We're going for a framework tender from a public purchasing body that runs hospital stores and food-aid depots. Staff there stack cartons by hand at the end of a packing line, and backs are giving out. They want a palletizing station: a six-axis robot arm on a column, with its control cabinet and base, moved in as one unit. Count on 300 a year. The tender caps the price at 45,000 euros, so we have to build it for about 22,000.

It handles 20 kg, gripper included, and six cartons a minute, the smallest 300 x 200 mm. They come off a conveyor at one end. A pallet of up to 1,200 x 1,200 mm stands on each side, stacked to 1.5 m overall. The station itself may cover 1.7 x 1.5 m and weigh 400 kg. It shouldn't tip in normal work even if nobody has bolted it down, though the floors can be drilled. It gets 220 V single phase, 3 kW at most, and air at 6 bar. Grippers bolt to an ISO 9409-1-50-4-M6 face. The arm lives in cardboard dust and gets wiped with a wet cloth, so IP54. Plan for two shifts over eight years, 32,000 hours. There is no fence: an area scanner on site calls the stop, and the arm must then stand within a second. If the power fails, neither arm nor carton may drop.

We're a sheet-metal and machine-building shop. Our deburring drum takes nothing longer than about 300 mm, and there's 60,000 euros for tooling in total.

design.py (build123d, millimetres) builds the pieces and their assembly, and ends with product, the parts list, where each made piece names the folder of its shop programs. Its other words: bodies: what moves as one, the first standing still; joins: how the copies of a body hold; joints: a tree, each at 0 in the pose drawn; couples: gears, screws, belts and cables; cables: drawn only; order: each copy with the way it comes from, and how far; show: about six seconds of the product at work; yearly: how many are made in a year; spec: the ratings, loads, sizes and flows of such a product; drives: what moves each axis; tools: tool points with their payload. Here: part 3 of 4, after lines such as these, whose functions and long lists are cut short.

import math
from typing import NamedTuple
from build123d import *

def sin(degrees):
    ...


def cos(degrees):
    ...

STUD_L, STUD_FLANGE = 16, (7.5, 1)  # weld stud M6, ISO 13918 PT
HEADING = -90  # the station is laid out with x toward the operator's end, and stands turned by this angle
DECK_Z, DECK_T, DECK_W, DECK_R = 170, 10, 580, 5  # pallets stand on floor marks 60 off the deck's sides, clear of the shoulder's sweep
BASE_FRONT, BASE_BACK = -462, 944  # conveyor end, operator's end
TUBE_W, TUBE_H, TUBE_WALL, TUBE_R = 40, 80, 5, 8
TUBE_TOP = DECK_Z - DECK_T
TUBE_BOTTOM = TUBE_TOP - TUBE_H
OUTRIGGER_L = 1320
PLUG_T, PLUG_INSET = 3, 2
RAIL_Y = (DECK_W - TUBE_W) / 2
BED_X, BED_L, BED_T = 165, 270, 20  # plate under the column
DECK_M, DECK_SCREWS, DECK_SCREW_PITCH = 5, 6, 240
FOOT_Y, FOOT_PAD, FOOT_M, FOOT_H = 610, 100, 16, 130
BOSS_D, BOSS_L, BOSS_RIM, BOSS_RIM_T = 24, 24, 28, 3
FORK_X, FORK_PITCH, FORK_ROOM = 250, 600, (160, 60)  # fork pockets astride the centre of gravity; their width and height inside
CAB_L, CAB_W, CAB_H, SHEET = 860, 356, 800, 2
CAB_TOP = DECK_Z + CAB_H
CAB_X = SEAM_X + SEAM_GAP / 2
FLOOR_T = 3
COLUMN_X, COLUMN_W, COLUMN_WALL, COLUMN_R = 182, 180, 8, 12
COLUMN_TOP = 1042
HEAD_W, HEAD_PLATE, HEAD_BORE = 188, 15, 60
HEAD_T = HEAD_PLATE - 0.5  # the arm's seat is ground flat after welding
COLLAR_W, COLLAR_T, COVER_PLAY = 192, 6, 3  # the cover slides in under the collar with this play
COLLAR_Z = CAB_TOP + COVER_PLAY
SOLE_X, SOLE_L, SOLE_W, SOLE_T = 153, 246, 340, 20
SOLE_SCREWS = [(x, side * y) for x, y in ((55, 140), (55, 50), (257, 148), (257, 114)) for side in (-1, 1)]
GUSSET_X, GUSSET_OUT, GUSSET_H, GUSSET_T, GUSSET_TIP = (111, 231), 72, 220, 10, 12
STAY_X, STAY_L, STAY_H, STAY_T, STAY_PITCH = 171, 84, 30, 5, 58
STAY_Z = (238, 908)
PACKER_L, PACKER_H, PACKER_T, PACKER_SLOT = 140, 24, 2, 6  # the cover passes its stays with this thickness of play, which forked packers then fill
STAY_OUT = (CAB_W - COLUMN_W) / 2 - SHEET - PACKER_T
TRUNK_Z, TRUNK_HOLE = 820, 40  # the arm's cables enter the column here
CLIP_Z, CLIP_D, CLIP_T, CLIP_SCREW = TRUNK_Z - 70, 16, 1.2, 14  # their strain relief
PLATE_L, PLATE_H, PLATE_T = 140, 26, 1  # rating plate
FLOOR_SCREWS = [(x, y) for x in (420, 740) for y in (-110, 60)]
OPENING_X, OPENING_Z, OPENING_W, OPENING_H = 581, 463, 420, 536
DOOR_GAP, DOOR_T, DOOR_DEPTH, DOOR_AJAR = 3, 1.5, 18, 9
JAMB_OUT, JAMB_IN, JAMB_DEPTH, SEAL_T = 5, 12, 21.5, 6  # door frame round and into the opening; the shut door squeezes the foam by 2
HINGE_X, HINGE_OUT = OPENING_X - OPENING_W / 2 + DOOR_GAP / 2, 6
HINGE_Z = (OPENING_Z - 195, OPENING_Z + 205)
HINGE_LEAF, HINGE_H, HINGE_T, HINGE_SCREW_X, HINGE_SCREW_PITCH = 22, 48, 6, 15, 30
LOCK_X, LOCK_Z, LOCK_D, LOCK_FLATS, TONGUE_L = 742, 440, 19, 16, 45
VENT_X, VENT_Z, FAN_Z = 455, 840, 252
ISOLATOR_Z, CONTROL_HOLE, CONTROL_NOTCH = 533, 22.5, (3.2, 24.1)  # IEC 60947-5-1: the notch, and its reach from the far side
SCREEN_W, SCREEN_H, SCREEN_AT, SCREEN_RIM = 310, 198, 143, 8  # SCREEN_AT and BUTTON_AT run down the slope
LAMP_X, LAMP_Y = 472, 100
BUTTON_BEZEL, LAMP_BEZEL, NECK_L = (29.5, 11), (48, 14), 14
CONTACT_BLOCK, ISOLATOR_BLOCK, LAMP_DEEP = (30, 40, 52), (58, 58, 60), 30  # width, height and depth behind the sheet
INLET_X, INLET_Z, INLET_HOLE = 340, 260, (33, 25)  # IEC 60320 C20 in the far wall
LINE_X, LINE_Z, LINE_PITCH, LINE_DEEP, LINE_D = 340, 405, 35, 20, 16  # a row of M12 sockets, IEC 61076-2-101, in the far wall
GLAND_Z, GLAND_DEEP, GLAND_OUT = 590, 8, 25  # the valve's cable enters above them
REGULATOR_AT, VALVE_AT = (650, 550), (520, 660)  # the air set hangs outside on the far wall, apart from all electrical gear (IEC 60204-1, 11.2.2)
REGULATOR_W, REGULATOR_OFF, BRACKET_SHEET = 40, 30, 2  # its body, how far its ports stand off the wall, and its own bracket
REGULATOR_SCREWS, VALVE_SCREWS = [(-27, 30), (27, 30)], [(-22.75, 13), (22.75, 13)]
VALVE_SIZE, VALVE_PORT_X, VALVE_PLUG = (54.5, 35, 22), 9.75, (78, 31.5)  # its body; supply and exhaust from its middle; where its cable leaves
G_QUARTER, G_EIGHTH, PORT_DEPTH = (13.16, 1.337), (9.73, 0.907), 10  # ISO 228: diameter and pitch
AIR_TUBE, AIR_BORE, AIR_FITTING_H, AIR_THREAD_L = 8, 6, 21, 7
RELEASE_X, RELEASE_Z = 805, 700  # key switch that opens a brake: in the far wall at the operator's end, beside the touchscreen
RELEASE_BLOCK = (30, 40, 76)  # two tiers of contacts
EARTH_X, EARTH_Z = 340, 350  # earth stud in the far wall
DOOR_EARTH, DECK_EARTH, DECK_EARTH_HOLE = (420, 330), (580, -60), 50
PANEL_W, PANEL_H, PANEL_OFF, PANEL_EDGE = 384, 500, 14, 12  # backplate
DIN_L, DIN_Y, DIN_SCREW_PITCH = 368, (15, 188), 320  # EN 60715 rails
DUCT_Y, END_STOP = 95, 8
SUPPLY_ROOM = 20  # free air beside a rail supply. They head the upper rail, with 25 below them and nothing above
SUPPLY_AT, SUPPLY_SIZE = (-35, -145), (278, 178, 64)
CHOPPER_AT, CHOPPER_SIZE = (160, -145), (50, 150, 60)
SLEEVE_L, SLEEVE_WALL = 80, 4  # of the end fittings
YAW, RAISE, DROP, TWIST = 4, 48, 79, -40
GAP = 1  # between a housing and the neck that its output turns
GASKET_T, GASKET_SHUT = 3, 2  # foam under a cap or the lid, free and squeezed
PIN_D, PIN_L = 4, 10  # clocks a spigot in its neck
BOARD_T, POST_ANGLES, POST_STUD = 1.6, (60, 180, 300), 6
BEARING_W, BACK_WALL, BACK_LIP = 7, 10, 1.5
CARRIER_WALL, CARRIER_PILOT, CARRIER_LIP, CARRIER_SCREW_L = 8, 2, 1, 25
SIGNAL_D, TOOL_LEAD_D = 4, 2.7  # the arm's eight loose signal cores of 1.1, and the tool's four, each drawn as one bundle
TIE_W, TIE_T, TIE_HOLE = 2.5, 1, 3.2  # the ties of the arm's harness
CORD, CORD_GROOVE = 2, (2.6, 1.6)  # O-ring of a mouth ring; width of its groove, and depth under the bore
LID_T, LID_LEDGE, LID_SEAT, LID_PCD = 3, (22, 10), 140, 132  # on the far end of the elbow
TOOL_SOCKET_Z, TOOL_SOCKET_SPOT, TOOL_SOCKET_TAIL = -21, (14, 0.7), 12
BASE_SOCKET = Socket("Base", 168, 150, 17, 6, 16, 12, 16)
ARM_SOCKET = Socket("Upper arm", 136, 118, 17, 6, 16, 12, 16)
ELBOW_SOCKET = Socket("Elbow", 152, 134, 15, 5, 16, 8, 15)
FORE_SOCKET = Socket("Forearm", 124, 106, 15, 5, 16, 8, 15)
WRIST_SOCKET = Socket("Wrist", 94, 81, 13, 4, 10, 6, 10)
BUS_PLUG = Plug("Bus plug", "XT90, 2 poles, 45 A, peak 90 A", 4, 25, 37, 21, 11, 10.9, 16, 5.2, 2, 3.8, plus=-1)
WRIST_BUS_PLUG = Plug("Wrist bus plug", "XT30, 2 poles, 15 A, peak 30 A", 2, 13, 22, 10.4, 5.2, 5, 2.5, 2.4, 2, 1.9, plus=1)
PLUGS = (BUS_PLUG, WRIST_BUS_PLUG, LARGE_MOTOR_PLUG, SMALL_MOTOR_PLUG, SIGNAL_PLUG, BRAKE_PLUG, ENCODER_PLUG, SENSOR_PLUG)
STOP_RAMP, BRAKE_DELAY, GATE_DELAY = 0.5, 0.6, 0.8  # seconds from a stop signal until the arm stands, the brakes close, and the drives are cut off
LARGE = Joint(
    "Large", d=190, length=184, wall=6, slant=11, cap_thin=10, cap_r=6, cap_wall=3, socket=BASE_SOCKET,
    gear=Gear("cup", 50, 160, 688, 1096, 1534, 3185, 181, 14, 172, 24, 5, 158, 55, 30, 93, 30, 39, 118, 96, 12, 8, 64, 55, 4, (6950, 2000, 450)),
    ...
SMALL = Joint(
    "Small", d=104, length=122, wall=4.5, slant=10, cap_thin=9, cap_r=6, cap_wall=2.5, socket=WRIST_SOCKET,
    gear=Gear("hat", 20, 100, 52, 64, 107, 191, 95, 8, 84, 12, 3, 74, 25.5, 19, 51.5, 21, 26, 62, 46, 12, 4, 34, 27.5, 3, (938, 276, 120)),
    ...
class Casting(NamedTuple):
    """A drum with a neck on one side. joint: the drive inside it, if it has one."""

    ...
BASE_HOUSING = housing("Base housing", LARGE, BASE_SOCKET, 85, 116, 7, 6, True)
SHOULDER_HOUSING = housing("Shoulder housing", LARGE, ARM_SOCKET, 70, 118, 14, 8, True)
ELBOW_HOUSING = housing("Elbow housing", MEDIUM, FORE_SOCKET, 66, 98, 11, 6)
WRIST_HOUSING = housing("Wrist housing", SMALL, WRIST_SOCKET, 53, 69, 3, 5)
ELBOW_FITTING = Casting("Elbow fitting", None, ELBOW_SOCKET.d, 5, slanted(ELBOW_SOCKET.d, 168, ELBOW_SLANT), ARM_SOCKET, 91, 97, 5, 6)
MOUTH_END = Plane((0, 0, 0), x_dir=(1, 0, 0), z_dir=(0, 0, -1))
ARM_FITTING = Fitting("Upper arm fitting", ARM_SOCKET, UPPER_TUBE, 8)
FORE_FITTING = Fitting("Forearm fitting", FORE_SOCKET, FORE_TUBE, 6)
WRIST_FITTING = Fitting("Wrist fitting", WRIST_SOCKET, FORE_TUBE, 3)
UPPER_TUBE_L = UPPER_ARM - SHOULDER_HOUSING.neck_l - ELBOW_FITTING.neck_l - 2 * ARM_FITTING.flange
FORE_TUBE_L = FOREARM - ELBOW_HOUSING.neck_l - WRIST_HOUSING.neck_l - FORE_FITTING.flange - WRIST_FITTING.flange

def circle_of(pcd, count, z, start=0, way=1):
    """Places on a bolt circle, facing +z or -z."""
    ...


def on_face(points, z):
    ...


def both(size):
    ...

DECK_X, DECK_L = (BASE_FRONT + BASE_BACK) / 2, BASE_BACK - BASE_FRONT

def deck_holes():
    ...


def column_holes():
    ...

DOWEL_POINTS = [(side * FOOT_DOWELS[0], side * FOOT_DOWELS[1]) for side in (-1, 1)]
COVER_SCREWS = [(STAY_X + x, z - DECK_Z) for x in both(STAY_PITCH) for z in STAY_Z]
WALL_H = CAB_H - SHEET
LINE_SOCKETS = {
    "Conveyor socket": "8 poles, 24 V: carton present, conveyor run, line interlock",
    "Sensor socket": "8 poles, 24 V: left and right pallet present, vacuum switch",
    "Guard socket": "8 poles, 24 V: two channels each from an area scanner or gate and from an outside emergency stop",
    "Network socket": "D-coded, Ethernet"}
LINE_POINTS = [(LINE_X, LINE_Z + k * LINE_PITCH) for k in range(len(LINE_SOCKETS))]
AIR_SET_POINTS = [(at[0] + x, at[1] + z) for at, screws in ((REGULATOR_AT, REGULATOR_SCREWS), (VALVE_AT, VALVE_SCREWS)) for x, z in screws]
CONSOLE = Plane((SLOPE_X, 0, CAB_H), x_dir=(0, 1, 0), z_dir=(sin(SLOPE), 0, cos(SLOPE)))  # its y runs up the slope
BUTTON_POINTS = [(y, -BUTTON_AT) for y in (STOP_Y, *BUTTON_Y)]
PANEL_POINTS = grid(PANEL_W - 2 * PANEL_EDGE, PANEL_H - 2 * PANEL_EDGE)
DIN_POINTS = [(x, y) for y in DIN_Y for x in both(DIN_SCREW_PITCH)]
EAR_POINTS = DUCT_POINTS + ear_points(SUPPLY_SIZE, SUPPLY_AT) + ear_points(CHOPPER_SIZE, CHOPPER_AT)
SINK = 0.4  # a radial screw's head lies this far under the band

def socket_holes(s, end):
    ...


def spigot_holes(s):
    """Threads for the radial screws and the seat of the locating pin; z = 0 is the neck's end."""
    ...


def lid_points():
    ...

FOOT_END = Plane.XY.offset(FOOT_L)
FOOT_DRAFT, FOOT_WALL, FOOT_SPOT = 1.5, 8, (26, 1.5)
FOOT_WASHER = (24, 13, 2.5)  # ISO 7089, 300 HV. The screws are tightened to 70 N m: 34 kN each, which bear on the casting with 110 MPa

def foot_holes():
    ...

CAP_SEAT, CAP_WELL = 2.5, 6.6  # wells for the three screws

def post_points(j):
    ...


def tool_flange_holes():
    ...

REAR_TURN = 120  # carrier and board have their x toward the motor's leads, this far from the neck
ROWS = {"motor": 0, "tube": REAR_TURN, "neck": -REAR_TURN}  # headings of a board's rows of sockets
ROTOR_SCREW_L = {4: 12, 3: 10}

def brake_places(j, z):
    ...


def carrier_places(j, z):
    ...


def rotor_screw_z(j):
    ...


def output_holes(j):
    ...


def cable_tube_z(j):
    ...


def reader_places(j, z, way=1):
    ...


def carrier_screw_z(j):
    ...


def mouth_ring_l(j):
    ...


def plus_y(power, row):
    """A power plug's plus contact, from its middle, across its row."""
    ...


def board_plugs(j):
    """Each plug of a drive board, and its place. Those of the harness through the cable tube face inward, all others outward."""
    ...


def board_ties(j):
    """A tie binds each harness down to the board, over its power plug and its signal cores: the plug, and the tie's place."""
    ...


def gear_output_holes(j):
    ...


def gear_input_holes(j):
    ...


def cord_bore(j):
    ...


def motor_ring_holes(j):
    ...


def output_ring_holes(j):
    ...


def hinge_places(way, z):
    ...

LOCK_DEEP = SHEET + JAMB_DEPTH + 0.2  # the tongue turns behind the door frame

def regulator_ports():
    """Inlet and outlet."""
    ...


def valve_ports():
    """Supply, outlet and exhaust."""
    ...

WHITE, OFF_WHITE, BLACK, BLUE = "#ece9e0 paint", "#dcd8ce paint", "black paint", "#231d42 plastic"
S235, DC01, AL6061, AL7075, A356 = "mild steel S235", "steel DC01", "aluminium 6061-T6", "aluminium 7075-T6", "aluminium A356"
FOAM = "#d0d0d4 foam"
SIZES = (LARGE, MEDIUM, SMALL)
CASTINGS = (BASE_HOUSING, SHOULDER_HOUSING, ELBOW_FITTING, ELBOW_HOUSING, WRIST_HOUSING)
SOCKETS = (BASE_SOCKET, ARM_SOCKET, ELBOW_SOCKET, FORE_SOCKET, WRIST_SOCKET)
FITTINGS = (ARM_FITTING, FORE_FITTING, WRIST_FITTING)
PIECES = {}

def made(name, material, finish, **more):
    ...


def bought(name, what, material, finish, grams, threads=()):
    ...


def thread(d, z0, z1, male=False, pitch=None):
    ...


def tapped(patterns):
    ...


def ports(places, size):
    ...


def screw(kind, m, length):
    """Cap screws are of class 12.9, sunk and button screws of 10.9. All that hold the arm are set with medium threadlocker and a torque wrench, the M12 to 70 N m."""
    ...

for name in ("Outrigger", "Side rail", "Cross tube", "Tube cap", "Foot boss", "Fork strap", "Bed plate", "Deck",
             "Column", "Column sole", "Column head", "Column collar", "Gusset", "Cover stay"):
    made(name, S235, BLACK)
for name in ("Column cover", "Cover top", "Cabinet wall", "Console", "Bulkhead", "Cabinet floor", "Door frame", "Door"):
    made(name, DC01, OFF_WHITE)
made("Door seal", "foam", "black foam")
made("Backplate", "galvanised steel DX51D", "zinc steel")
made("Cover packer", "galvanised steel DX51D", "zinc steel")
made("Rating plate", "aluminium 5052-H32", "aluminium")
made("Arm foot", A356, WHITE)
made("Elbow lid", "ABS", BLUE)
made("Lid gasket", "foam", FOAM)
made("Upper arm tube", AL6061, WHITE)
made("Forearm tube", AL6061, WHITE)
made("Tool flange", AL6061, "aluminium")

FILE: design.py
for c in CASTINGS:
    made(c.name, A356, WHITE)
for f in FITTINGS:
    made(f.name, AL6061, WHITE)
for s in SOCKETS:
    made(f"{s.name} band", "silicone", "#e2dfd6 silicone")
for j in SIZES:
    g, m, n = j.gear, j.motor, j.name
    made(f"{n} cap", "ABS", BLUE)
    made(f"{n} cap gasket", "foam", FOAM)
    made(f"{n} motor casing", AL6061, "aluminium")
    made(f"{n} rotor shaft", "steel C45", "blackened steel")
    made(f"{n} output flange", AL7075, "aluminium")
    made(f"{n} cable tube", AL6061, "aluminium")
    made(f"{n} mouth ring", "acetal (POM)", "#e6e3da plastic")
    made(f"{n} drive board", "FR4", "green plastic")
    PIECES[f"{n} O-ring"] = {"bought": f"ORING {cord_bore(j)}x{CORD}"}
    gear = (f"strain wave reducer, hollow unit {g.size} with crossed roller bearing, high-torque series, {g.ratio} to 1, {g.rated} N m, average {g.average}, peak {g.peak}, "
            f"momentary {g.shock} N m, bore {g.bore}, {g.form} type, flange {g.d}")
    bought(f"{n} gear housing", gear, "alloy steel", "grey steel", g.grams[0])
    bought(f"{n} gear output", gear, "bearing steel", "bright steel", g.grams[1], tapped(gear_output_holes(j)))
    bought(f"{n} gear input", gear, "alloy steel", "bright steel", g.grams[2], tapped(gear_input_holes(j)))
    speed = f"{m.rpm} rpm" if m.rpm >= j.top_rpm else f"{j.top_rpm} rpm with a weakened field, full torque to {m.rpm} rpm"
    motor = f"frameless torque motor {m.d} x {m.stack}, bore {m.bore}, {m.torque} N m, 48 V {m.amps} A, {speed}, thermistor in the winding"
    bought(f"{n} stator", motor, "electrical steel and copper", "copper", m.grams[0])
    bought(f"{n} rotor", motor, "steel and magnets", "nickel", m.grams[1])
    brake = f"flat spring-applied brake {j.brake[2]} N m, 48 V, {j.brake[0]} x {j.brake[1]}, hub for a hexagon of {j.flats[0]}"
    brake_grams = round(j.brake[0] ** 2 * j.brake[1] / 260)
    bought(f"{n} brake", brake, "steel", "zinc steel", brake_grams)
    bought(f"{n} brake disc", brake, "steel", "black linings", brake_grams // 7)
for j, number, grams in ((LARGE, 6807, (2.3, 10, 19, 105, 30, 12, 6, 9, 8)), (SMALL, 6804, (0.7, 6, 12, 50, 12, 7, 2, 4, 1.3))):  # the medium joint takes the large one's
    n, c = j.name, j.carrier
    washer, inner, outer, motor_ring, output_ring, head, ring_inner, ring_outer, pad = grams
    made(f"{n} carrier", AL6061, "aluminium")
    bought(f"{n} wave washer", "wave spring washer {0} x {1} x {2}, {4} N at {3} high".format(*j.washer), "spring steel", "bright steel", washer)
    for name, sizes, weights in (("bearing", (number, j.journal, j.bearing_d, BEARING_W), (inner, outer)), ("encoder bearing", c.bearing, (ring_inner, ring_outer))):
        for race, weight in zip(("inner", "outer"), weights):
            bought(f"{n} {name} {race} ring", "ball bearing {0}-2Z, {1} x {2} x {3}".format(*sizes), "bearing steel", "bright steel", weight)
    bought(f"{n} motor encoder ring", f"magnetic encoder ring {c.rings[0]} on a set-screw hub, bore {j.flats[1]}, incremental", "steel", "black magnetic rubber", motor_ring, tapped(motor_ring_holes(j)))
    bought(f"{n} output encoder ring", f"magnetic encoder ring {c.rings[1] - 2} on a set-screw hub, bore {j.tube[0]}, absolute 19 bit", "steel", "black magnetic rubber", output_ring, tapped(output_ring_holes(j)))
    bought(f"{n} read head", f"two-track magnetic encoder read head for rings to {c.rings[0]}, multi-turn counter that is kept without power, 5 V with 3.3 V signals, BiSS-C", "FR4", "blue plastic", head)
    bought(f"{n} thermal pad", f"thermal gap pad {c.pad[1] - c.pad[0]} x {c.pad[2]} x {c.pad[3]}, soft, insulating, 6 W/mK", "silicone", "#8fa3b8 silicone", pad)
BUSHES = {"Large cable bush": LARGE.tube[1], "Small cable bush": SMALL.tube[1], "Column bush": TRUNK_HOLE, "Head bush": HEAD_BORE}
for name, hole in BUSHES.items():
    bought(name, f"split nylon snap bush, cable grommet for a {hole} mm hole", "PA6", "black plastic", round(hole / 40, 1))
for p in PLUGS:
    bought(p.name, f"board socket, side entry, with its keyed plug: {p.what}", "PA6", "#e8b818 plastic" if p.lead > 2 and p.pitch else "#ece6d4 plastic", p.grams)
TIES = {BUS_PLUG: "Large cable tie", WRIST_BUS_PLUG: "Small cable tie"}
for power, name in TIES.items():
    bought(name, f"cable tie {TIE_W} x {140 if power is BUS_PLUG else 100}", "PA6", "black plastic", 0.3)
for length in sorted({j.post for j in SIZES}):
    bought(f"Standoff M3x{length}", f"hexagon standoff M3 x {length} + {POST_STUD}, male and female", "brass", "brass", round(length / 5, 1), [thread(3, 0, -POST_STUD, True), thread(3, length, length - 4.5)])
PIECES["Locating pin"] = {"bought": f"ISO2338 {PIN_D}x{PIN_L}"}
PIECES["Foot dowel"] = {"bought": "ISO2338 8x20"}
PIECES["Hardened washer M12"] = {"bought": "ISO7089 M12", "finish": "blackened steel"}
PIECES["Lock nut M16"] = {"bought": "ISO4035 M16"}
PIECES["Earth nut"] = {"bought": "ISO4032 M6"}
PIECES["Backplate post"] = {"bought": f"STANDOFF M6x{SHEET + PANEL_OFF}"}
PIECES["Clinch nut"] = {"bought": "CLINCH M4"}
bought("Earth stud", f"weld stud M6 x {STUD_L}, ISO 13918 PT, steel 4.8, copper plated", S235, "copper plated steel", 3, [thread(6, 2, STUD_L, True)])
bought("Tool socket", "M8 sensor socket, 4 poles, screwed in from the front by M10 x 0.75, 30 V 3 A", "brass", "nickel", 6, [thread(10, 0, -TOOL_SOCKET_TAIL, True)])
FOOT = "levelling foot M16 x 100, pad 100 with two anchor holes and a rubber sole"
bought("Levelling foot", FOOT, "steel", "chrome", 620, [thread(FOOT_M, 34, FOOT_H, True)])
bought("Foot rubber", FOOT, "rubber NBR", "black rubber", 28)
bought("Hinge frame leaf", "cabinet hinge 44 x 48, countersunk for M4", "zinc", "black paint", 45)
bought("Hinge door leaf", "cabinet hinge 44 x 48, countersunk for M4", "zinc", "black paint", 40)
bought("Lock body", "cabinet cam lock 19 x 23 with escutcheon", "zinc", "chrome", 90, [thread(LOCK_D, 0, -20, True, 1)])
bought("Lock barrel", "cabinet cam lock 19 x 23 with escutcheon", "zinc", "chrome", 25, [thread(5, -LOCK_DEEP - 2.8, -LOCK_DEEP + 8)])
bought("Lock tongue", f"cam {TONGUE_L} with ramps for a cam lock, square 8", "steel", "zinc steel", 18)
bought("Lock nut M19", "panel nut M19 x 1", "steel", "zinc steel", 8, [thread(19, 0, 4, pitch=1)])
bought("Panel nut M22", "panel nut M22 x 1.5", "PA6", "black plastic", 3, [thread(22, 0, 5, pitch=1.5)])
bought("Socket nut M16", "panel nut M16 x 1.5", "brass", "nickel", 6, [thread(16, 0, 5, pitch=1.5)])
for name, what in LINE_SOCKETS.items():
    bought(name, f"M12 panel socket for M16 x 1.5, {what}", "brass", "nickel", 25, [thread(16, 0, -LINE_DEEP, True, 1.5)])
bought("Outlet filter", "louvred outlet filter 140, snap-in", "ABS", "#a9a49c plastic", 140)
bought("Filter fan", "filter fan 140, snap-in, 24 V 6 W", "ABS", "#bdbbbd plastic", 420)
bought("Touchscreen", "panel touchscreen 12 inch, 24 V 15 W, with clips", "ABS", "black plastic", 1500)
bought("Touchscreen glass", "panel touchscreen 12 inch, 24 V 15 W, with clips", "glass", "#8d9096 plastic", 150)
NECK_22 = [thread(22, -SHEET, -NECK_L, True, 1.5)]
for name, what, cap, colour, finish in (
        ("Emergency stop", "emergency stop 22, mushroom 40, 2 NC, 24 V", "head", "#e0203a plastic", "#7a1020 plastic"),
        ("Start button", "push button 22, raised, 2 NO, 24 V", "cap", "#3fbf7f plastic", "chrome"),
        ("Stop button", "push button 22, raised, 1 NC, 24 V", "cap", "#d8304a plastic", "chrome"),
        ("Mode selector", "selector switch 22, 2 positions, 24 V", "knob", "black plastic", "chrome"),
        ("Brake release", "key switch 22, spring return, 2 NO and 2 NC, 48 V 2 A", "key", "chrome", "chrome"),
        ("White lamp", "dome signal lamp 46, white LED, 24 V 1 W", "dome", "#e4e8ec plastic", "black plastic"),
        ("Green lamp", "dome signal lamp 46, green LED, 24 V 1 W", "dome", "#10f090 plastic", "black plastic"),
        ("Isolator", "mains isolator switch, 2 poles, 230 V 25 A, centre fixing 22", "knob", "#b01018 plastic", "#e08a18 plastic")):
    bought(name, what, "PA6", finish, 40 if name == "Isolator" else 20, NECK_22)
    bought(f"{name} {cap}", what, "PC", colour, 10)
    if cap != "dome":
        bought(f"{name} contacts", what, "PA6", "grey plastic", 130 if name == "Isolator" else 25)
bought("Mains inlet", "IEC 60320 C20 inlet with cord lock, snap-in, 250 V 16 A", "PA6", "black plastic", 20)
bought("Air regulator", "air filter regulator G1/4, 5 um, with water trap, drain, gauge and wall bracket, 10 bar", "aluminium", "grey paint", 320, ports(regulator_ports(), G_QUARTER))
bought("Vacuum valve", "pneumatic solenoid valve 3/2, G1/4, 24 V DC 3 W, open at rest, with plug IP65", "aluminium", "aluminium", 180,  # open, so a carton stays on the gripper when power fails
       ports(valve_ports()[:2], G_QUARTER) + ports(valve_ports()[2:], G_EIGHTH))
bought("Air fitting", "push-in pneumatic fitting G1/4, 8 mm tube, straight, 10 bar", "brass", "nickel", 23, [thread(G_QUARTER[0], 0, -AIR_THREAD_L, True, G_QUARTER[1])])
bought("Silencer", "pneumatic exhaust silencer G1/8, sintered bronze", "brass", "brass", 8, [thread(G_EIGHTH[0], 0, -AIR_THREAD_L, True, G_EIGHTH[1])])
PIECES["Cable gland"] = {"bought": f"GLAND M{LINE_D}"}
bought("Grommet", "rubber grommet for a 40 mm hole, 40 x 32, 2 mm panel", "rubber", "black rubber", 7)
bought("Cable clip", f"nylon cable clamp for a bundle of {CLIP_D}, one M4 screw", "PA6", "black plastic", 1)
bought("Earth washer", "spring lock washer M6, DIN 127 B, 6.1 x 11.8 x 1.6", "spring steel", "zinc steel", 0.8)
bought("Earth lug", "ring terminal M6", "copper", "tin", 2)
for name in ("Large wave washer", "Small wave washer", "Grommet"):
    PIECES[name]["flexible"] = True
bought("Mounting rail", "top-hat rail 35 x 7.5, EN 60715", "steel", "zinc steel", 115)
bought("Wiring duct", "slotted wiring duct 25 x 40", "PVC", "grey plastic", 60)
bought("Drive supply", "enclosed power supply 48 V 2400 W, 230 V input, cooled by its own fan, with fuse, current limit, remote on and soft start", "aluminium", "aluminium", 3300)
bought("Brake chopper", "shunt regulator for a 48 V bus, switching 100 A at 54 V, with a braking resistor of 0.56 ohm: 300 W without a break, 5.2 kW for 0.5 s", "aluminium", "aluminium", 700)
bought("End stop", "snap-on end stop for a 35 mm rail, 8 wide", "PA6", "grey plastic", 12)
RAIL_UNITS = {  # from left to right: rail, sizes, grams
    "Breaker": (0, (36, 85, 70), 230, "circuit breaker switch with screw terminals, 2 poles, 230 V C16"),
    "Mains filter": (0, (50, 95, 60), 400, "mains filter with screw terminals, 230 V 16 A"),
    "Safety relay": (0, (45, 99, 110), 350, f"two-channel safety relay, PL e, 24 V: three stop inputs, monitored reset, contactor feedback, contacts 48 V 6 A delayed by {BRAKE_DELAY} and {GATE_DELAY} s"),
    "First contactor": (0, (45, 78, 90), 480, "DC contactor 48 V 80 A with mirror contact, coil 24 V"),
    "Second contactor": (0, (45, 78, 90), 480, "DC contactor 48 V 80 A with mirror contact, coil 24 V"),
    "Arm breaker": (0, (18, 85, 70), 120, "circuit breaker switch with screw terminals, 1 pole, 60 V DC C40"),
    "Terminal strip": (0, (50, 70, 50), 180, "terminal blocks for 10 mm2, 57 A"),
    "Earth terminals": (0, (18, 70, 50), 60, "three earth terminal blocks for 4 mm2, which clamp the rail"),
    "Fuse terminals": (0, (43, 70, 50), 125, "terminal blocks for the arm's signal cores, with a fuse of 2 A for the tool, one of 1 A for the fan, "
                                             "and a fusible wirewound resistor of 27 ohm 2 W for the gate line"),
    "Logic supply": (1, (48, 110, 114), 900, "rail power supply 24 V 240 W, 230 V input"),
    "Auxiliary supply": (1, (40, 110, 114), 600, "rail power supply 48 V 120 W, 230 V input, current limit 2.5 A"),
    "Controller": (1, (110, 120, 100), 1400, f"robot controller with CAN and Ethernet, 24 V 40 W, speed limits by load and reach, stop ramp {STOP_RAMP} s"),
    "Input output unit": (1, (78, 100, 70), 250, "digital input and output module of the controller, with screw terminals, 24 V")}
RAIL_SUPPLIES = ("Logic supply", "Auxiliary supply")
for name, (_, _, grams, what) in RAIL_UNITS.items():
    bought(name, what, "PA6", "grey plastic" if grams < 450 else "dark grey plastic", grams)
RAIL_AT, END_STOPS = {}, []
for rail, y in enumerate(DIN_Y):
    widths = {name: size[0] for name, (on, size, *_) in RAIL_UNITS.items() if on == rail}
    x = -sum(width + SUPPLY_ROOM * (name in RAIL_SUPPLIES) for name, width in widths.items()) / 2
    stops = [x - END_STOP / 2]
    for name, width in widths.items():
        RAIL_AT[name] = (x + width / 2, y)
        x += width
        if name in RAIL_SUPPLIES:  # an end stop on each side of the gap keeps it open
            stops += [x + END_STOP / 2, x + SUPPLY_ROOM - END_STOP / 2]
            x += SUPPLY_ROOM
    END_STOPS.append([*stops, x + END_STOP / 2])

# ---------------------------------------------------------------- where each copy goes, and in what order

PLACES, BODIES, JOINS = {}, {"frame": []}, []
X, Y, Z = Vector(1, 0, 0), Vector(0, 1, 0), Vector(0, 0, 1)


def standing(vector):
    """A point or a way of the layout, as the station stands."""
    return (Rot(0, 0, HEADING) * Pos(vector)).position


def put(name, places, body="frame"):
    """Enters copies of a piece, and gives their names."""
    known = PLACES.setdefault(name, [])
    names = []
    for place in places if isinstance(places, list) else [places]:
        known.append(Rot(0, 0, HEADING) * place)
        names.append(f"{name}-{len(known)}")
    BODIES.setdefault(body, []).extend(names)
    return names


def join(these, those, how):
    JOINS.extend([a, b, how] for a in these for b in those)


def step(names, way=None, travel=60):
    return {"put": names} if way is None else {"put": names, "from": standing(way), "travel": travel}


def group(name, steps, way=None, travel=60):
    return [{"group": name, "steps": steps}, step([f"@{name}"], way, travel)]


def frame(origin, x, z):
    return Plane(origin, x_dir=x, z_dir=z).location


def outward(place):
    return Plane(place).z_dir


def fit(name, places, body="frame", travel=60, on=(), how=None):
    """One step for copies that all come along their own z."""
    names = put(name, places, body)
    join(names, on, how)
    return step(names, outward(places[0] if isinstance(places, list) else places) * math.copysign(1, travel), abs(travel))


def base_steps():
    mid, outrigger_x, end_x = TUBE_TOP - TUBE_H / 2, BASE_FRONT + TUBE_W / 2, BASE_BACK - TUBE_W / 2
    across = Rot(0, 0, 90)
    bed = put("Bed plate", Pos(BED_X, 0, TUBE_TOP - BED_T))
    cross = put("Cross tube", [Pos(BED_X + x, 0, mid) * across for x in both(BED_L + TUBE_W)])
    rails = put("Side rail", [Pos(DECK_X, y, mid) for y in both(2 * RAIL_Y)])
    outrigger, end = put("Outrigger", Pos(outrigger_x, 0, mid) * across), put("Outrigger", Pos(end_x, 0, mid) * across)
    join(bed, cross + rails, "weld")  # all welds of base and column are MIG fillets
    join(rails, cross + outrigger + end, "weld")
    steps = [step(bed), step(cross[:1], -X), step(cross[1:], X), step(rails[:1], -Y), step(rails[1:], Y), step(outrigger, -X), step(end, X)]
    for tube, x in ((outrigger, outrigger_x), (end, end_x)):
        steps += [fit("Tube cap", frame((x, side * (OUTRIGGER_L / 2 - PLUG_T), mid), X, Y * side), on=tube, how="weld") for side in (-1, 1)]
        steps.append(fit("Foot boss", [Pos(x, y, TUBE_BOTTOM) for y in both(2 * FOOT_Y)], travel=-40, on=tube, how="weld"))
    for rail, y in zip(rails, both(2 * RAIL_Y)):
        steps.append(fit("Fork strap", [Pos(FORK_X + x, y, TUBE_BOTTOM) for x in both(FORK_PITCH)], travel=-60, on=[rail], how="weld"))
    for k, (x, y) in enumerate([(x, y) for x in (outrigger_x, end_x) for y in both(2 * FOOT_Y)]):
        nut = Pos(x, y, TUBE_BOTTOM - BOSS_RIM_T - 8)
        steps += group(f"foot {k + 1}", [step(put("Levelling foot", Pos(x, y, 0)) + put("Foot rubber", Pos(x, y, 0))), fit("Lock nut M16", nut, travel=80)], -Z, 80)
    steps.append(fit("Deck", Pos(DECK_X, 0, TUBE_TOP)))
    steps.append(fit(screw("Sunk", DECK_M, 16), [Pos(DECK_X, 0, TUBE_TOP - 0.2) * p for p in deck_holes()[0].places]))
    return group("base", steps)


def column_steps():
    sole_top, head_z = DECK_Z + SOLE_T, COLUMN_TOP - HEAD_T
    sole, column = put("Column sole", Pos(SOLE_X, 0, DECK_Z)), put("Column", Pos(COLUMN_X, 0, sole_top))
    join(column, sole, "weld")
    steps = [step(sole), step(column, Z)]
    for side in (-1, 1):
        gussets = put("Gusset", [frame((x - side * GUSSET_T / 2, side * COLUMN_W / 2, sole_top), Y * side, X * side) for x in GUSSET_X])
        stays = put("Cover stay", [Pos(STAY_X, side * (COLUMN_W / 2 + STAY_OUT), z - (STAY_H + STAY_T) / 2) * Rot(0, 0, 90 + 90 * side) for z in STAY_Z])
        join(gussets, sole + column, "weld")
        join(stays, column, "weld")
        steps += [step(gussets, Y * side, 100), step(stays, Y * side, 100)]
    for side in (1, -1):
        half = put("Column collar", Pos(COLUMN_X, 0, COLLAR_Z) * Rot(0, 0, 90 - 90 * side))
        join(half, column, "weld")
        steps.append(step(half, (X + Y).normalized() * side, 140))
    steps.append(fit("Column head", Pos(COLUMN_X, 0, head_z), on=column, how="weld"))
    steps += [fit("Column bush", Pos(COLUMN_X, 0, sole_top) * column_holes()[0].places[0], on=column, how="press"), fit("Head bush", FOOT_AT, on=["Column head-1"], how="press")]
    steps.append(fit("Foot dowel", [Pos(COLUMN_X + x, y, COLUMN_TOP - 8) for x, y in DOWEL_POINTS], on=["Column head-1"], how="press"))
    steps.append(fit("Rating plate", frame((COLUMN_X, -COLUMN_W / 2, COLLAR_Z + COLLAR_T + 5 + PLATE_H / 2), X, -Y), on=column, how="glue"))
    steps = [*group("column", steps, Z), fit(screw("Cap", 12, 50), on_face(SOLE_SCREWS, sole_top))]
    cover = put("Column cover", Pos(0, 0, DECK_Z))
    steps += group("cover", [step(cover), fit("Cover top", Pos(0, 0, DECK_Z + WALL_H), on=cover, how="weld")], -X, 300)  # a TIG corner weld, ground flush like the cabinet's
    for side in (-1, 1):
        steps.append(step(put("Cover packer", [frame((STAY_X, side * (COLUMN_W / 2 + STAY_OUT), z), X, Y * side) for z in STAY_Z]), X, PACKER_L + 20))
        steps.append(fit(screw("Button", 5, 10), [frame((x, side * CAB_W / 2, DECK_Z + z), X, Y * side) for x, z in COVER_SCREWS]))
    return steps


def near_wall(x, z):
    return frame((x, -CAB_W / 2, z), X, -Y)


def far_wall(x, z):
    return frame((x, CAB_W / 2, z), X, Y)


def end_wall(z):
    return frame((CAB_L, 0, z), Y, X)


def on_console(x, y):
    return Pos(0, 0, DECK_Z) * CONSOLE.location * Pos(x, y, 0)


PANEL_AT = frame((OPENING_X, CAB_W / 2 - SHEET - PANEL_OFF, OPENING_Z), X, -Y)
PANEL_FACE = PANEL_AT * Pos(0, 0, SHEET)
CLIP_AT = frame((CAB_X + SHEET, CLIP_SCREW, CLIP_Z), Y, X)
HINGE_AXIS = Vector(HINGE_X, -CAB_W / 2 - HINGE_OUT, 0)
AJAR = Pos(HINGE_AXIS) * Rot(0, 0, -DOOR_AJAR) * Pos(-HINGE_AXIS)
LOCK_AT = AJAR * near_wall(LOCK_X, LOCK_Z)
WALL_STUD = frame((EARTH_X, CAB_W / 2 - SHEET, EARTH_Z), -Z, -Y)
DOOR_STUD = AJAR * frame((DOOR_EARTH[0], DOOR_T - CAB_W / 2, DOOR_EARTH[1]), -Z, Y)
ON_STUD, LUG_T, WASHER_T = Pos(0, 0, STUD_FLANGE[1]), 1, 1.6
LUGS = {"inlet": WALL_STUD * ON_STUD, "wall": WALL_STUD * ON_STUD * Pos(0, 0, LUG_T) * Rot(0, 0, 180), "door": DOOR_STUD * ON_STUD, "deck": Pos(*DECK_EARTH, DECK_Z)}
SCREEN_PLACE, FAN_PLACE, INLET_PLACE = on_console(0, -SCREEN_AT), end_wall(FAN_Z), far_wall(INLET_X, INLET_Z)
LINE_PLACES = {name: far_wall(*point) for name, point in zip(LINE_SOCKETS, LINE_POINTS)}
GLAND_PLACE = far_wall(LINE_X, GLAND_Z)
REGULATOR_PLACE, VALVE_PLACE = [far_wall(*at) * Rot(0, 0, 180) for at in (REGULATOR_AT, VALVE_AT)]
CONTROLS = {  # its other part, its place, how far it reaches in
    "Emergency stop": ("head", on_console(*BUTTON_POINTS[0]), CONTACT_BLOCK[2]),
    "Start button": ("cap", on_console(*BUTTON_POINTS[1]), CONTACT_BLOCK[2]),
    "Stop button": ("cap", on_console(*BUTTON_POINTS[2]), CONTACT_BLOCK[2]),
    "Mode selector": ("knob", on_console(*BUTTON_POINTS[3]), CONTACT_BLOCK[2]),
    "Brake release": ("key", far_wall(RELEASE_X, RELEASE_Z) * Rot(0, 0, 180), RELEASE_BLOCK[2]),
    "White lamp": ("dome", Pos(LAMP_X, -LAMP_Y, CAB_TOP), LAMP_DEEP),
    "Green lamp": ("dome", Pos(LAMP_X, LAMP_Y, CAB_TOP), LAMP_DEEP),
    "Isolator": ("knob", end_wall(ISOLATOR_Z), ISOLATOR_BLOCK[2])}


def by_door(name, place, travel):
    """A small part that is brought in by the door's opening, and goes on along its own z."""
    last = outward(place) * travel
    return {"put": put(name, place), "path": [standing(move) for move in (last, Vector(OPENING_X, 0, OPENING_Z) - place.position - last, -Y * CAB_W)]}


def hinge_nuts(door_or_wall, way, sheet):
    return [door_or_wall * near_wall(HINGE_X, z) * p * Rot(180, 0, 0) for z in HINGE_Z for p in hinge_places(way, -sheet)]


def cabinet_steps():
    wall, floor = put("Cabinet wall", Pos(0, 0, DECK_Z)), put("Cabinet floor", Pos(0, 0, DECK_Z))
    bulkhead = put("Bulkhead", frame((CAB_X, 0, DECK_Z), Y, X))
    join(floor, wall, "weld")  # the cabinet is TIG welded, the floor from inside, and ground flush
    join(bulkhead, wall + floor, "weld")
    stud = put("Earth stud", WALL_STUD)
    join(wall, stud, "weld")  # by capacitor discharge, which leaves no mark outside
    inside = Pos(0, 0, -SHEET)
    steps = [step(wall), fit("Backplate post", [PANEL_AT * Pos(x, y, -PANEL_OFF - SHEET) for x, y in PANEL_POINTS], travel=-30, on=wall, how="press"),
             fit("Clinch nut", hinge_nuts(Pos(), -1, SHEET), on=wall, how="press"), step(stud, -Y, 30),
             fit("Clinch nut", [far_wall(*point) * inside * Rot(180, 0, 0) for point in AIR_SET_POINTS], travel=30, on=wall, how="press"),
             step(floor, -Z), fit("Door frame", near_wall(OPENING_X, OPENING_Z) * Pos(0, 0, -SHEET - JAMB_DEPTH), travel=-60, on=wall, how="weld"),
             *group("bulkhead", [step(bulkhead), fit("Clinch nut", CLIP_AT * inside * Rot(180, 0, 0), on=bulkhead, how="press")], -X),
             fit("Console", Pos(0, 0, DECK_Z), on=wall + bulkhead, how="weld"),
             fit("Grommet", frame((CAB_X + SHEET, 0, TRUNK_Z), Y, X), travel=20, on=bulkhead, how="snap"),
             fit("Door seal", near_wall(OPENING_X, OPENING_Z) * Pos(0, 0, DOOR_T - SHEET - JAMB_DEPTH), on=["Door frame-1"], how="glue")]
    steps = [*group("cabinet", steps, X, 100), *[by_door(screw("Cap", 8, 12), place, 40) for place in on_face(FLOOR_SCREWS, DECK_Z + FLOOR_T)]]
    steps += [by_door("Earth lug", LUGS[name], 30) for name in ("inlet", "wall", "deck")]  # studs, and the deck round its screw, are masked for coating
    for lug, fastener in ((LUGS["wall"], "Earth nut"), (LUGS["deck"], screw("Cap", 6, 12))):
        steps += [by_door("Earth washer", lug * Pos(0, 0, LUG_T), 30), by_door(fastener, lug * Pos(0, 0, LUG_T + WASHER_T), 30)]
    steps += [by_door("Cable clip", CLIP_AT, 30), by_door(screw("Cap", 4, 8), CLIP_AT * Pos(0, 0, 2 * CLIP_T), 30)]
    for name, (part, place, deep) in CONTROLS.items():
        steps += [step(put(name, place) + put(f"{name} {part}", place), outward(place), deep + 10), by_door("Panel nut M22", place * inside * Pos(0, 0, -5), -deep - 10)]
        steps += [by_door(f"{name} contacts", place, -20)] if f"{name} contacts" in PIECES else []
    for name, place in (*LINE_PLACES.items(), ("Cable gland", GLAND_PLACE)):
        steps += [fit(name, place), by_door("Socket nut M16", place * inside * Pos(0, 0, -5), -40)]
    screen, glass = put("Touchscreen", SCREEN_PLACE), put("Touchscreen glass", SCREEN_PLACE)
    join(screen, ["Console-1"], "snap")
    join(glass, screen, "glue")
    steps.append(step(screen + glass, outward(SCREEN_PLACE)))
    steps += [fit(name, place, on=wall, how="snap") for name, place in (("Outlet filter", near_wall(VENT_X, VENT_Z)), ("Filter fan", FAN_PLACE), ("Mains inlet", INLET_PLACE))]
    return steps + air_steps() + backplate_steps() + door_steps()


def air_steps():
    *to_tubes, exhaust = [VALVE_PLACE * p for p in valve_ports()]
    regulator = [step(put("Air regulator", REGULATOR_PLACE)), *[fit("Air fitting", REGULATOR_PLACE * p, travel=20) for p in regulator_ports()]]
    valve = [step(put("Vacuum valve", VALVE_PLACE)), *[fit("Air fitting", place, travel=20) for place in to_tubes], fit("Silencer", exhaust, travel=20)]
    return [*group("regulator", regulator, Y), fit(screw("Cap", 4, 8), [REGULATOR_PLACE * p for p in on_face(REGULATOR_SCREWS, BRACKET_SHEET)]),
            *group("valve", valve, Y), fit(screw("Cap", 4, 30), [VALVE_PLACE * p for p in on_face(VALVE_SCREWS, VALVE_SIZE[2])])]


def backplate_steps():
    m4, plate = screw("Cap", 4, 6), put("Backplate", PANEL_AT)
    steps = [step(plate), fit("Clinch nut", [PANEL_AT * p * Rot(180, 0, 0) for p in on_face(DIN_POINTS + EAR_POINTS, 0)], on=plate, how="press"),
             fit("Mounting rail", [PANEL_FACE * Pos(0, y) for y in DIN_Y]), fit(m4, [PANEL_FACE * p for p in on_face(DIN_POINTS, 1)]),
             fit("Wiring duct", PANEL_FACE * Pos(0, DUCT_Y)), fit("Drive supply", PANEL_FACE * Pos(*SUPPLY_AT), travel=80), fit("Brake chopper", PANEL_FACE * Pos(*CHOPPER_AT), travel=80),
             fit(m4, [PANEL_FACE * p for p in on_face(EAR_POINTS, 1.5)], travel=80)]
    for name, (rail, *_) in RAIL_UNITS.items():
        steps.append(fit(name, PANEL_FACE * Pos(*RAIL_AT[name]), travel=120, on=[f"Mounting rail-{rail + 1}"], how="snap"))
    for rail, y in enumerate(DIN_Y):
        steps.append(fit("End stop", [PANEL_FACE * Pos(x, y) for x in END_STOPS[rail]], travel=120, on=[f"Mounting rail-{rail + 1}"], how="snap"))
    return [*group("backplate", steps, -Y, 380), fit(screw("Cap", 6, 12), [PANEL_FACE * p for p in on_face(PANEL_POINTS, 0)], travel=30)]


def door_steps():
    m4, door = screw("Sunk", 4, 12), put("Door", AJAR * frame((OPENING_X, -CAB_W / 2, OPENING_Z), -X, Y), "door")
    steps = [step(door), fit("Clinch nut", hinge_nuts(AJAR, 1, DOOR_T), "door", on=door, how="press"), fit("Earth stud", DOOR_STUD, "door", on=door, how="weld")]
    steps += [fit(name, LUGS["door"] * Pos(0, 0, z), "door") for name, z in (("Earth lug", 0), ("Earth washer", LUG_T), ("Earth nut", LUG_T + WASHER_T))]
    for z in HINGE_Z:
        pin = near_wall(HINGE_X, z)
        steps.append(step(put("Hinge frame leaf", pin) + put("Hinge door leaf", AJAR * pin, "door"), outward(AJAR * pin)))
        steps.append(fit(m4, [AJAR * pin * p for p in hinge_places(1, HINGE_T)], "door"))
    steps += [step(put("Lock body", LOCK_AT, "door") + put("Lock barrel", LOCK_AT, "lock"), outward(LOCK_AT)), fit("Lock nut M19", LOCK_AT * Pos(0, 0, -DOOR_T - 4), "door", -40),
              fit("Lock tongue", LOCK_AT, "lock", -20), fit(screw("Button", 5, 8), LOCK_AT * Pos(0, 0, -LOCK_DEEP - 3) * Rot(180, 0, 0), "lock")]
    return [*group("door", steps, -Y), fit(m4, [near_wall(HINGE_X, z) * p for z in HINGE_Z for p in hinge_places(-1, HINGE_T)])]


def behind(socket, angle):
    """The joint whose output sits in this neck."""
    return socket * Pos(0, 0, GAP) * Rot(0, 0, angle)


def before(joint, angle):
    """The neck that this joint's output sits in."""
    return joint * Pos(0, 0, -GAP) * Rot(0, 0, angle)

def far_end(neck, length):
    return neck * Pos(0, 0, length) * Rot(180, 0, 0)


FOOT_AT = Pos(COLUMN_X, 0, COLUMN_TOP)
OUT_1 = FOOT_AT * FOOT_END.location
JOINT_1 = behind(OUT_1, 90 + YAW)
OUT_2 = JOINT_1 * BASE_HOUSING.neck_end.location
JOINT_2 = behind(OUT_2, RAISE - 90)
UPPER_START = JOINT_2 * SHOULDER_HOUSING.neck_end.location
UPPER_END = far_end(UPPER_START, UPPER_TUBE_L + 2 * ARM_FITTING.flange)
ELBOW_AT = UPPER_END * ELBOW_FITTING.neck_end.location.inverse()
OUT_3 = ELBOW_AT * MOUTH_END.location
JOINT_3 = behind(OUT_3, DROP + RAISE - 180)
FORE_START = JOINT_3 * ELBOW_HOUSING.neck_end.location
FORE_END = far_end(FORE_START, FORE_TUBE_L + FORE_FITTING.flange + WRIST_FITTING.flange)
WRIST_BACK = WRIST_HOUSING.neck_end.location.inverse()
JOINT_4 = FORE_END * WRIST_BACK
OUT_4 = before(JOINT_4, 90 - DROP)
JOINT_5 = OUT_4 * WRIST_BACK
OUT_5 = before(JOINT_5, TWIST - YAW + 270)
JOINT_6 = OUT_5 * WRIST_BACK
OUT_6 = before(JOINT_6, 0)
TOOL_SOCKET_AT = OUT_6 * tool_flange_holes()[2].places[0] * Pos(0, 0, -TOOL_SOCKET_SPOT[1])


class Drive(NamedTuple):
    name: str
    casting: Casting
    at: Location
    out: Location
    case_body: str
    out_body: str

    @property
    def rear(self):
        """The frame of its carrier and drive board."""
        return self.at * Rot(0, 0, REAR_TURN)


DRIVES = (Drive("base", BASE_HOUSING, JOINT_1, OUT_1, "turret", "frame"), Drive("shoulder", SHOULDER_HOUSING, JOINT_2, OUT_2, "upper arm", "turret"),
          Drive("elbow", ELBOW_HOUSING, JOINT_3, OUT_3, "forearm", "upper arm"), Drive("wrist 1", WRIST_HOUSING, JOINT_4, OUT_4, "forearm", "first wrist"),
          Drive("wrist 2", WRIST_HOUSING, JOINT_5, OUT_5, "first wrist", "second wrist"), Drive("wrist 3", WRIST_HOUSING, JOINT_6, OUT_6, "second wrist", "flange"))
DRIVE_PARTS = {}


def pin_step(s, end, body, spigot):
    return fit("Locating pin", end * spigot_holes(s)[1].places[0] * Pos(0, 0, 4 - PIN_L), body, 15, spigot, "press")


def shared(j):
    """The size whose bearings, carrier and encoders a joint takes."""
    return "Small" if j is SMALL else "Large"


def set_screw_step(length, ring_at, holes, body):
    """Its tip bears on the shaft at the hole's end. The output ring's has only a bearing's drag to carry: it is set with threadlocker at 0.1 N m, which spares the thin tube."""
    return fit(screw("Set", 3, length), ring_at * holes[0].places[0] * Pos(0, 0, length - holes[0].depth), body, 20)


def carrier_steps(d):
    """Bearing, read head and output ring are set in the carrier on the bench, each against a shoulder, so the gaps to the rings need no gauge."""
    j, case, front = d.casting.joint, d.case_body, -outward(d.at)
    n, bearing_at, ring_at = shared(j), d.at * Pos(0, 0, j.z_steady), d.at * Pos(0, 0, j.z_rings)
    carrier = put(f"{n} carrier", d.rear * Pos(0, 0, j.z_back), case)
    outer, inner = put(f"{n} encoder bearing outer ring", bearing_at, case), put(f"{n} encoder bearing inner ring", bearing_at, d.out_body)
    join(outer, carrier, "press")
    steps = [step(carrier), step(outer + inner, front, 45), fit(f"{n} read head", d.rear * Pos(0, 0, j.z_reader), case, -40),
             fit(screw("Button", 3, 6), [d.rear * p for p in reader_places(j, j.z_reader, -1)], case, 40), fit(f"{n} output encoder ring", ring_at, d.out_body, -50, inner, "press")]
    return [*group(f"{d.name} carrier", steps, -front, 60), fit(screw("Cap", 3, CARRIER_SCREW_L), [d.rear * p for p in carrier_places(j, carrier_screw_z(j))], case),
            set_screw_step(3, ring_at, output_ring_holes(j), d.out_body), fit(f"{n} thermal pad", d.rear * Pos(0, 0, j.z_web), case, 20, carrier, "glue")]


def board_steps(d):
    j, case, at = d.casting.joint, d.case_body, d.rear * Pos(0, 0, d.casting.joint.z_board)
    board = put(f"{j.name} drive board", at, case)
    steps = [step(board), *[fit(plug.name, at * place, case, 20, board, "solder") for plug, place in board_plugs(j).values()]]
    steps = [*group(f"{d.name} board", steps, outward(at), 30), fit(f"Standoff M3x{j.post}", [at * p for p in on_face(post_points(j), BOARD_T)], case)]
    for power, place in board_ties(j):
        tie = put(TIES[power], at * place, case)
        join(tie, board, "tie")
        steps.append({"put": tie, "in_place": "tied"})
    return steps


def joint_steps(d):
    """Builds one joint in its housing, without the cap."""
    j, at, case, turning = d.casting.joint, d.at, d.case_body, f"{d.name} rotor"
    g, n, size, front, back = j.gear, j.name, shared(j), -outward(d.at), outward(d.at)
    shell, casing = put(d.casting.name, at, case), put(f"{n} motor casing", at, case)
    outer, inner = put(f"{size} bearing outer ring", at * Pos(0, 0, j.z_bearing), case), put(f"{size} bearing inner ring", at * Pos(0, 0, j.z_bearing), turning)
    stator, shaft, rotor = put(f"{n} stator", at, case), put(f"{n} rotor shaft", at, turning), put(f"{n} rotor", at, turning)
    unit = put(f"{n} gear housing", at, case) + put(f"{n} gear output", d.out * Pos(0, 0, GAP), d.out_body) + put(f"{n} gear input", at, turning)
    flange = put(f"{n} output flange", d.out, d.out_body)
    tube = put(f"{n} cable tube", at, d.out_body)
    disc = put(f"{n} brake disc", at, turning)
    cover, cord = put(f"{n} mouth ring", at, case), put(f"{n} O-ring", at * Pos(0, 0, mouth_ring_l(j) / 2), case)
    for these, those, how in ((inner, shaft, "press"), (stator, casing, "glue"), (rotor, shaft, "glue"), (tube, flange, "glue"), (cord, cover + shell, "press")):
        join(these, those, how)
    DRIVE_PARTS[d.name] = {"shell": shell, "motor": stator + rotor, "gear": [unit[2], unit[1]]}
    gear_steps = [step(unit), *group(f"{d.name} rotor", [step(shaft), step(rotor, back, 80)], back),
                  fit(screw("Cap", g.in_screw, ROTOR_SCREW_L[g.in_screw]), [at * p for p in circle_of(g.in_pcd, 6, rotor_screw_z(j))], turning, 80),
                  step(outer + inner, back, 50)]  # the gear's own bearings locate the rotor; this one floats, and a wave washer takes up its play
    motor_steps = [step(casing), step(stator, front, 100), fit(f"{size} wave washer", at * Pos(0, 0, j.z_bearing + BEARING_W), case, -110),
                   *group(f"{d.name} gear", gear_steps, front, 160), step(put(f"{n} brake", at, case) + disc, back, 70),
                   fit(screw("Sunk", 3, j.brake_screw_l), [at * p for p in brake_places(j, j.z_back + j.brake[1] - SINK)], case),
                   fit(f"{size} motor encoder ring", at * Pos(0, 0, j.z_rings), turning), set_screw_step(6, at * Pos(0, 0, j.z_rings), motor_ring_holes(j), turning)]
    return [step(shell), *group(f"{d.name} motor", motor_steps, front, 170),
            fit(screw("Cap", g.screw, j.gear_screw_l), [at * p for p in circle_of(g.pcd, g.count, j.z_seat - g.flange, way=-1)], case),
            *group(f"{d.name} mouth", [step(cover), step(cord, back, 20)], front, 20),
            *group(f"{d.name} output", [step(flange), step(tube, back, 20), pin_step(j.socket, d.out, d.out_body, flange)], front, 190),
            fit(screw("Cap", g.out_screw, j.out_screw_l), [d.out * p for p in output_holes(j)[0].places], d.out_body),
            *carrier_steps(d),
            fit(f"{size} cable bush", at * Pos(0, 0, cable_tube_z(j)[1]), d.out_body, on=tube, how="press"),
            fit(f"{size} cable bush", d.out * Pos(0, 0, -j.disc) * Rot(180, 0, 0), d.out_body, on=flange, how="press"),
            *board_steps(d)]


def seam_steps(s, end, body, neck):
    """The radial screws of a neck, and the band over them."""
    steps = [fit(screw("Sunk", s.screw, s.screw_l), end * p * Pos(0, 0, -SINK), body, 20) for p in socket_holes(s, Plane.XY)[0].places]
    band = put(f"{s.name} band", end * Rot(0, 0, 180), body)
    join(band, [neck], "press")
    return [*steps, {"put": band, "in_place": "wound"}]  # it is stretched onto the neck beforehand, and now slid over the screws


def link_steps(name, body, start, end, near, far):
    """A tube with a fitting bonded into each end with epoxy, in a jig that lines up the two pins."""
    tube = put(name, start * Pos(0, 0, near.flange), body)
    steps = [step(tube)]
    for f, place in ((near, start), (far, end)):
        fitting = put(f.name, place, body)
        join(fitting, tube, "glue")
        steps += [step(fitting, -outward(place), SLEEVE_L + 20), pin_step(f.socket, place, body, fitting)]
    return group(body + " link", steps, outward(start), 40)


def cap_steps(d):
    j, at = d.casting.joint, d.at
    gasket = put(f"{j.name} cap gasket", at * j.rim.location, d.case_body)
    join(gasket, DRIVE_PARTS[d.name]["shell"], "glue")  # self-adhesive
    return [step(gasket, outward(at), 70), fit(f"{j.name} cap", at, d.case_body, 70), fit(screw("Sealing", 3, 6), [at * p for p in on_face(post_points(j), j.z_boss + CAP_SEAT)], d.case_body, 30)]


def arm_steps():
    def mount(d, way):
        return group(d.name + " joint", joint_steps(d), way, 40)

    base, shoulder, elbow, wrist_1, wrist_2, wrist_3 = DRIVES
    lid = ELBOW_AT * ELBOW_FITTING.rim.location
    seats = [FOOT_AT * p * Pos(0, 0, -FOOT_SPOT[1]) for p in foot_holes()[0].places]
    steps = [fit("Arm foot", FOOT_AT), fit("Hardened washer M12", seats), fit(screw("Cap", 12, 35), [p * Pos(0, 0, FOOT_WASHER[2]) for p in seats]),
             *mount(base, Z), *seam_steps(BASE_SOCKET, OUT_1, "frame", "Arm foot-1"),
             *mount(shoulder, outward(OUT_2)), *seam_steps(BASE_SOCKET, OUT_2, "turret", "Base housing-1"),
             *link_steps("Upper arm tube", "upper arm", UPPER_START, UPPER_END, ARM_FITTING, ARM_FITTING), *seam_steps(ARM_SOCKET, UPPER_START, "upper arm", "Shoulder housing-1"),
             step(put("Elbow fitting", ELBOW_AT, "upper arm"), -outward(UPPER_END)), *seam_steps(ARM_SOCKET, UPPER_END, "upper arm", "Elbow fitting-1"),
             *mount(elbow, outward(OUT_3)), *seam_steps(ELBOW_SOCKET, OUT_3, "upper arm", "Elbow fitting-1"),
             *link_steps("Forearm tube", "forearm", FORE_START, FORE_END, FORE_FITTING, WRIST_FITTING), *seam_steps(FORE_SOCKET, FORE_START, "forearm", "Elbow housing-1")]
    for k, (d, neck) in enumerate(((wrist_1, FORE_END), (wrist_2, OUT_4), (wrist_3, OUT_5))):
        steps += [*mount(d, -outward(neck)), *seam_steps(WRIST_SOCKET, neck, d.case_body, f"Wrist housing-{k + 1}")]
    steps += group("tool flange", [step(put("Tool flange", OUT_6, "flange")), fit("Tool socket", TOOL_SOCKET_AT, "flange")], -outward(OUT_6))
    steps += seam_steps(WRIST_SOCKET, OUT_6, "flange", "Tool flange-1")
    steps += [fit("Lid gasket", lid * Pos(0, 0, -GASKET_SHUT), "upper arm", on=["Elbow fitting-1"], how="glue"), fit("Elbow lid", lid, "upper arm"),
              fit(screw("Sealing", 3, 8), [lid * p for p in on_face(lid_points(), LID_T)], "upper arm")]
    return steps + [s for d in DRIVES for s in cap_steps(d)]


ORDER = base_steps() + column_steps() + cabinet_steps() + arm_steps()

# ---------------------------------------------------------------- wiring
# Mains 220 V 13.4 A: inlet, isolator, breaker, filter, then the three supplies.
# Earth: the inlet to the wall's stud on a lug of its own; a second lug to the earth terminals, and from there to filter, supplies, door and deck.
# 48 V 50 A from the drive supply: two contactors in series, the arm's breaker (40 A), terminal strip with the brake chopper, then the red and black pair from drive board to drive board.
#   The pair has 6 mm2 to base, shoulder and elbow, and 1.5 mm2 in the wrist, behind a fuse of 15 A on the elbow's board. The controller holds the sum of all drives to 2,300 W.
# 48 V 2.5 A from the auxiliary supply, with its minus on the terminal strip: the logic line, which stays on in a stop, and through the safety relay the gate line and the brake line.
#   Behind the contacts of relay and key, the gate line passes the resistor in the fuse terminals, which charges the boards' ceramic capacitors without a surge.
# 24 V 10 A from the logic supply: controller, safety relay, input and output unit, touchscreen, and through the fuse terminals the fan (1 A) and the tool (2 A).
# Eight grey signal cores of 0.25 mm2 run from the fuse terminals from board to board: the logic, gate and brake lines, their 0 V, CAN high and low as a twisted pair, and 24 V and 0 V for the tool.
# The harness has neither jacket nor screen. All its cores are loose, finely stranded and insulated with FEP, so that each twists by itself and slides on the others.
#   Where a joint's output sits straight in the next housing or in the tool flange, they make a full turn in that neck before they go on, which winds up and unwinds with the joint.
#   Elsewhere the column or a link tube gives them their length. Red lies on the contact that is marked plus in every power plug.
# Each drive board makes 5 and 3.3 V from the logic line, and 12 V for its gate drivers from the gate line. It has three phase leads to its motor (42, 15 or 7 A; for a second 49, 29 or 18 A),
#   a twin lead to the winding's thermistor, two leads from its brake switch to its brake (48 V 0.3 A), and a flat cable to the read head of its two encoders (5 V).
#   Every lead ends in a keyed plug on top of the board, and each plug passes the cable tube with the other leads in it. A tie holds each harness down to its board.
#   The plug on the last board holds the resistor that ends the CAN line. The tool socket hangs on that board (24 V 1.5 A, and CAN).
# Stop: both contacts of the emergency stop, and both channels of the guard socket, go to the safety relay. It tells the controller at once, which ramps the drives to rest in STOP_RAMP.
#   After BRAKE_DELAY it opens the brake line, so the brakes close on standing rotors; after GATE_DELAY the gate line, so no bridge can switch whatever its processor does, and both contactors.
#   The chopper stays on the arm's side of them, and takes the whole power that the ramp returns.
# Start: the start button's second contact resets the relay, if both mirror contacts show the contactors open. They close with the drive supply off; the relay then turns it on,
#   and its soft start charges the boards' capacitors.
# Brake release: while its key is held, two contacts break both stop channels, so the contactors are open, and two feed the gate line and the brake line. Each board then shorts its windings
#   through its three lower switches, and opens its brake only if it measures its 12 V, and only for the joint chosen on the touchscreen. Against the shorted motor the shoulder sinks
#   at 4 deg/s at most with 20 kg at full reach (0.12 m/s, 20 A) and the elbow at 5 deg/s; letting go of the key stops them. To raise either, the arm is slung from a hoist.
#   The key is at the operator's end, a sector that the controller keeps the arm out of.
# Input and output unit: start, stop, mode selector, both lamps, the vacuum valve by a twin cable through the gland, and the conveyor and sensor sockets. The network socket goes to the controller.
# Air at 6 bar stays outside the cabinet: the shop's hose, filter regulator, tube, valve, which vents through its silencer. The hose from the valve to the gripper's ejector comes with the gripper.

RED, DARK, GREY, BROWN, NEUTRAL, EARTH, AIR = "red rubber", "black rubber", "grey rubber", "brown rubber", "blue rubber", "green rubber", "#58a8e0 plastic"
BEND = 3.2  # radius of a lead's bends, in diameters
CORE_GAP, BUSH_OVER = 0.2, 7.5  # between the cores of the harness; their height over the board where they turn into the cable tube
LOOP_START, LOOP_TURNS, LOOP_SINK = 30, (120, 305), 300  # heading of the harness where it has left the cable tube; degrees of its loop's two arcs, and those in which it sinks
SHOULDER_LOOP, WRIST_LOOP, TOOL_LOOP = (22, 33), (12, 20), (10, 16)  # the radii of these arcs
CABLES = []


def spot(body, place, point, way):
    return [body, (place * Pos(*point)).position, Plane(place).from_local_coords(way) - place.position]


def turned(points):
    return [[body, at, -way] for body, at, way in reversed(points)]


def cable(d, finish, points):
    CABLES.append({"d": d, "finish": finish, "through": [[body, standing(at), standing(way)] for body, at, way in points]})


class Core(NamedTuple):
    """One of the harness's three: its diameter, its place across the bundle, its plug."""

    d: float
    y: float
    role: str
    pin: float


def cores(power, row):
    """Red, black and signal, as they lie at a board's row."""
    wide, plus = 2 * (power.lead + CORE_GAP) + SIGNAL_D, plus_y(power, row)
    pair = [Core(power.lead, (power.lead - wide) / 2 + (pin > 0) * (power.lead + CORE_GAP), "power", pin) for pin in (plus, -plus)]
    return [*pair, Core(SIGNAL_D, (wide - SIGNAL_D) / 2, "signal", 0)]


def plug_end(d, role, y):
    """Where a lead leaves its plug: the frame of its row."""
    j = d.casting.joint
    plug, place = board_plugs(j)[role]
    row = Rot(0, 0, ROWS.get(role.split()[0], 0))
    end = (row.inverse() * place * Pos(plug.tail, 0, j.z_board + plug.high / 2)).position
    return d.rear * row, end + Y * y


def into_neck(d, heading):
    """The frame of the neck that a joint's output sits in: z runs into it, and x at heading 0 toward its housing's cap."""
    return d.out * Rot(180, 0, 0) * Rot(0, 0, heading)


def through_tube(d, core, y, heading):
    """From a plug on the drive board over into the cable tube, and out of the output flange at y. Red and black change places on the way if the next plug asks for it."""
    j, (row, end) = d.casting.joint, plug_end(d, f"tube {core.role}", core.pin)
    x, top = -j.tube[1] / 8, j.z_board + BUSH_OVER
    arched = end.X - x > 1.6 * BEND * core.d
    bend = (BEND + 0.3) * core.d if arched else 0.9 * (end.X - x)
    drift = (core.y - end.Y) / (end.X - x)
    way = [(end, -X), ((x + bend * (1 - sin(45)), core.y - drift * bend / 8, top - bend * (1 - cos(45))), (-1, drift / 1.5, -1)), ((x, core.y, top - bend), -Z)]
    if arched:
        way.insert(1, ((x + bend, core.y - drift * bend, top), (-1, 1.3 * drift, 0)))
    across = y - core.y
    swap = [((0, core.y, -8 * core.d), Z), ((across / 2, core.y + across / 2, -4 * core.d), (0, across, 3 * core.d))] * (across != 0)
    out = [*swap, ((0, y, j.disc - 6), Z), ((0, y, j.disc + 1), Z)]
    return [spot(d.case_body, row, *p) for p in way] + [spot(d.out_body, into_neck(d, heading), *p) for p in out]


def service_loop(d, y, radii, thickest, deep, heading=0):
    """From the output flange, a flat clockwise turn in the neck, which sinks to deep so that it passes under its own start."""
    bend = BEND * thickest
    top = d.casting.joint.disc + 1 + bend
    place, done = into_neck(d, heading + LOOP_START) * Pos(bend, 0), 0
    way = [spot(d.out_body, place, (0, y, top), X)]
    for radius, turn in zip(radii, LOOP_TURNS):
        parts = round(turn / 60)
        for _ in range(parts):
            place, done = place * Pos(0, -radius) * Rot(0, 0, -turn / parts) * Pos(0, radius), done + turn / parts
            way.append(spot(d.out_body, place, (0, y, top + (deep - top) * min(1, done / LOOP_SINK)), X))
    return way


def through_neck(d, core):
    """From a plug on the drive board over its edge, down past the motor, into the neck."""
    j, (row, end) = d.casting.joint, plug_end(d, f"neck {core.role}", core.pin)
    bend, z = BEND * core.d, d.casting.neck_z
    way = [(end, X), ((j.lane - bend, end.Y, end.Z), X), ((j.lane, end.Y, end.Z - bend), -Z), ((j.lane, core.y, z + bend), -Z), ((j.lane + bend, core.y, z), X)]
    return [spot(d.case_body, row, *p) for p in way]
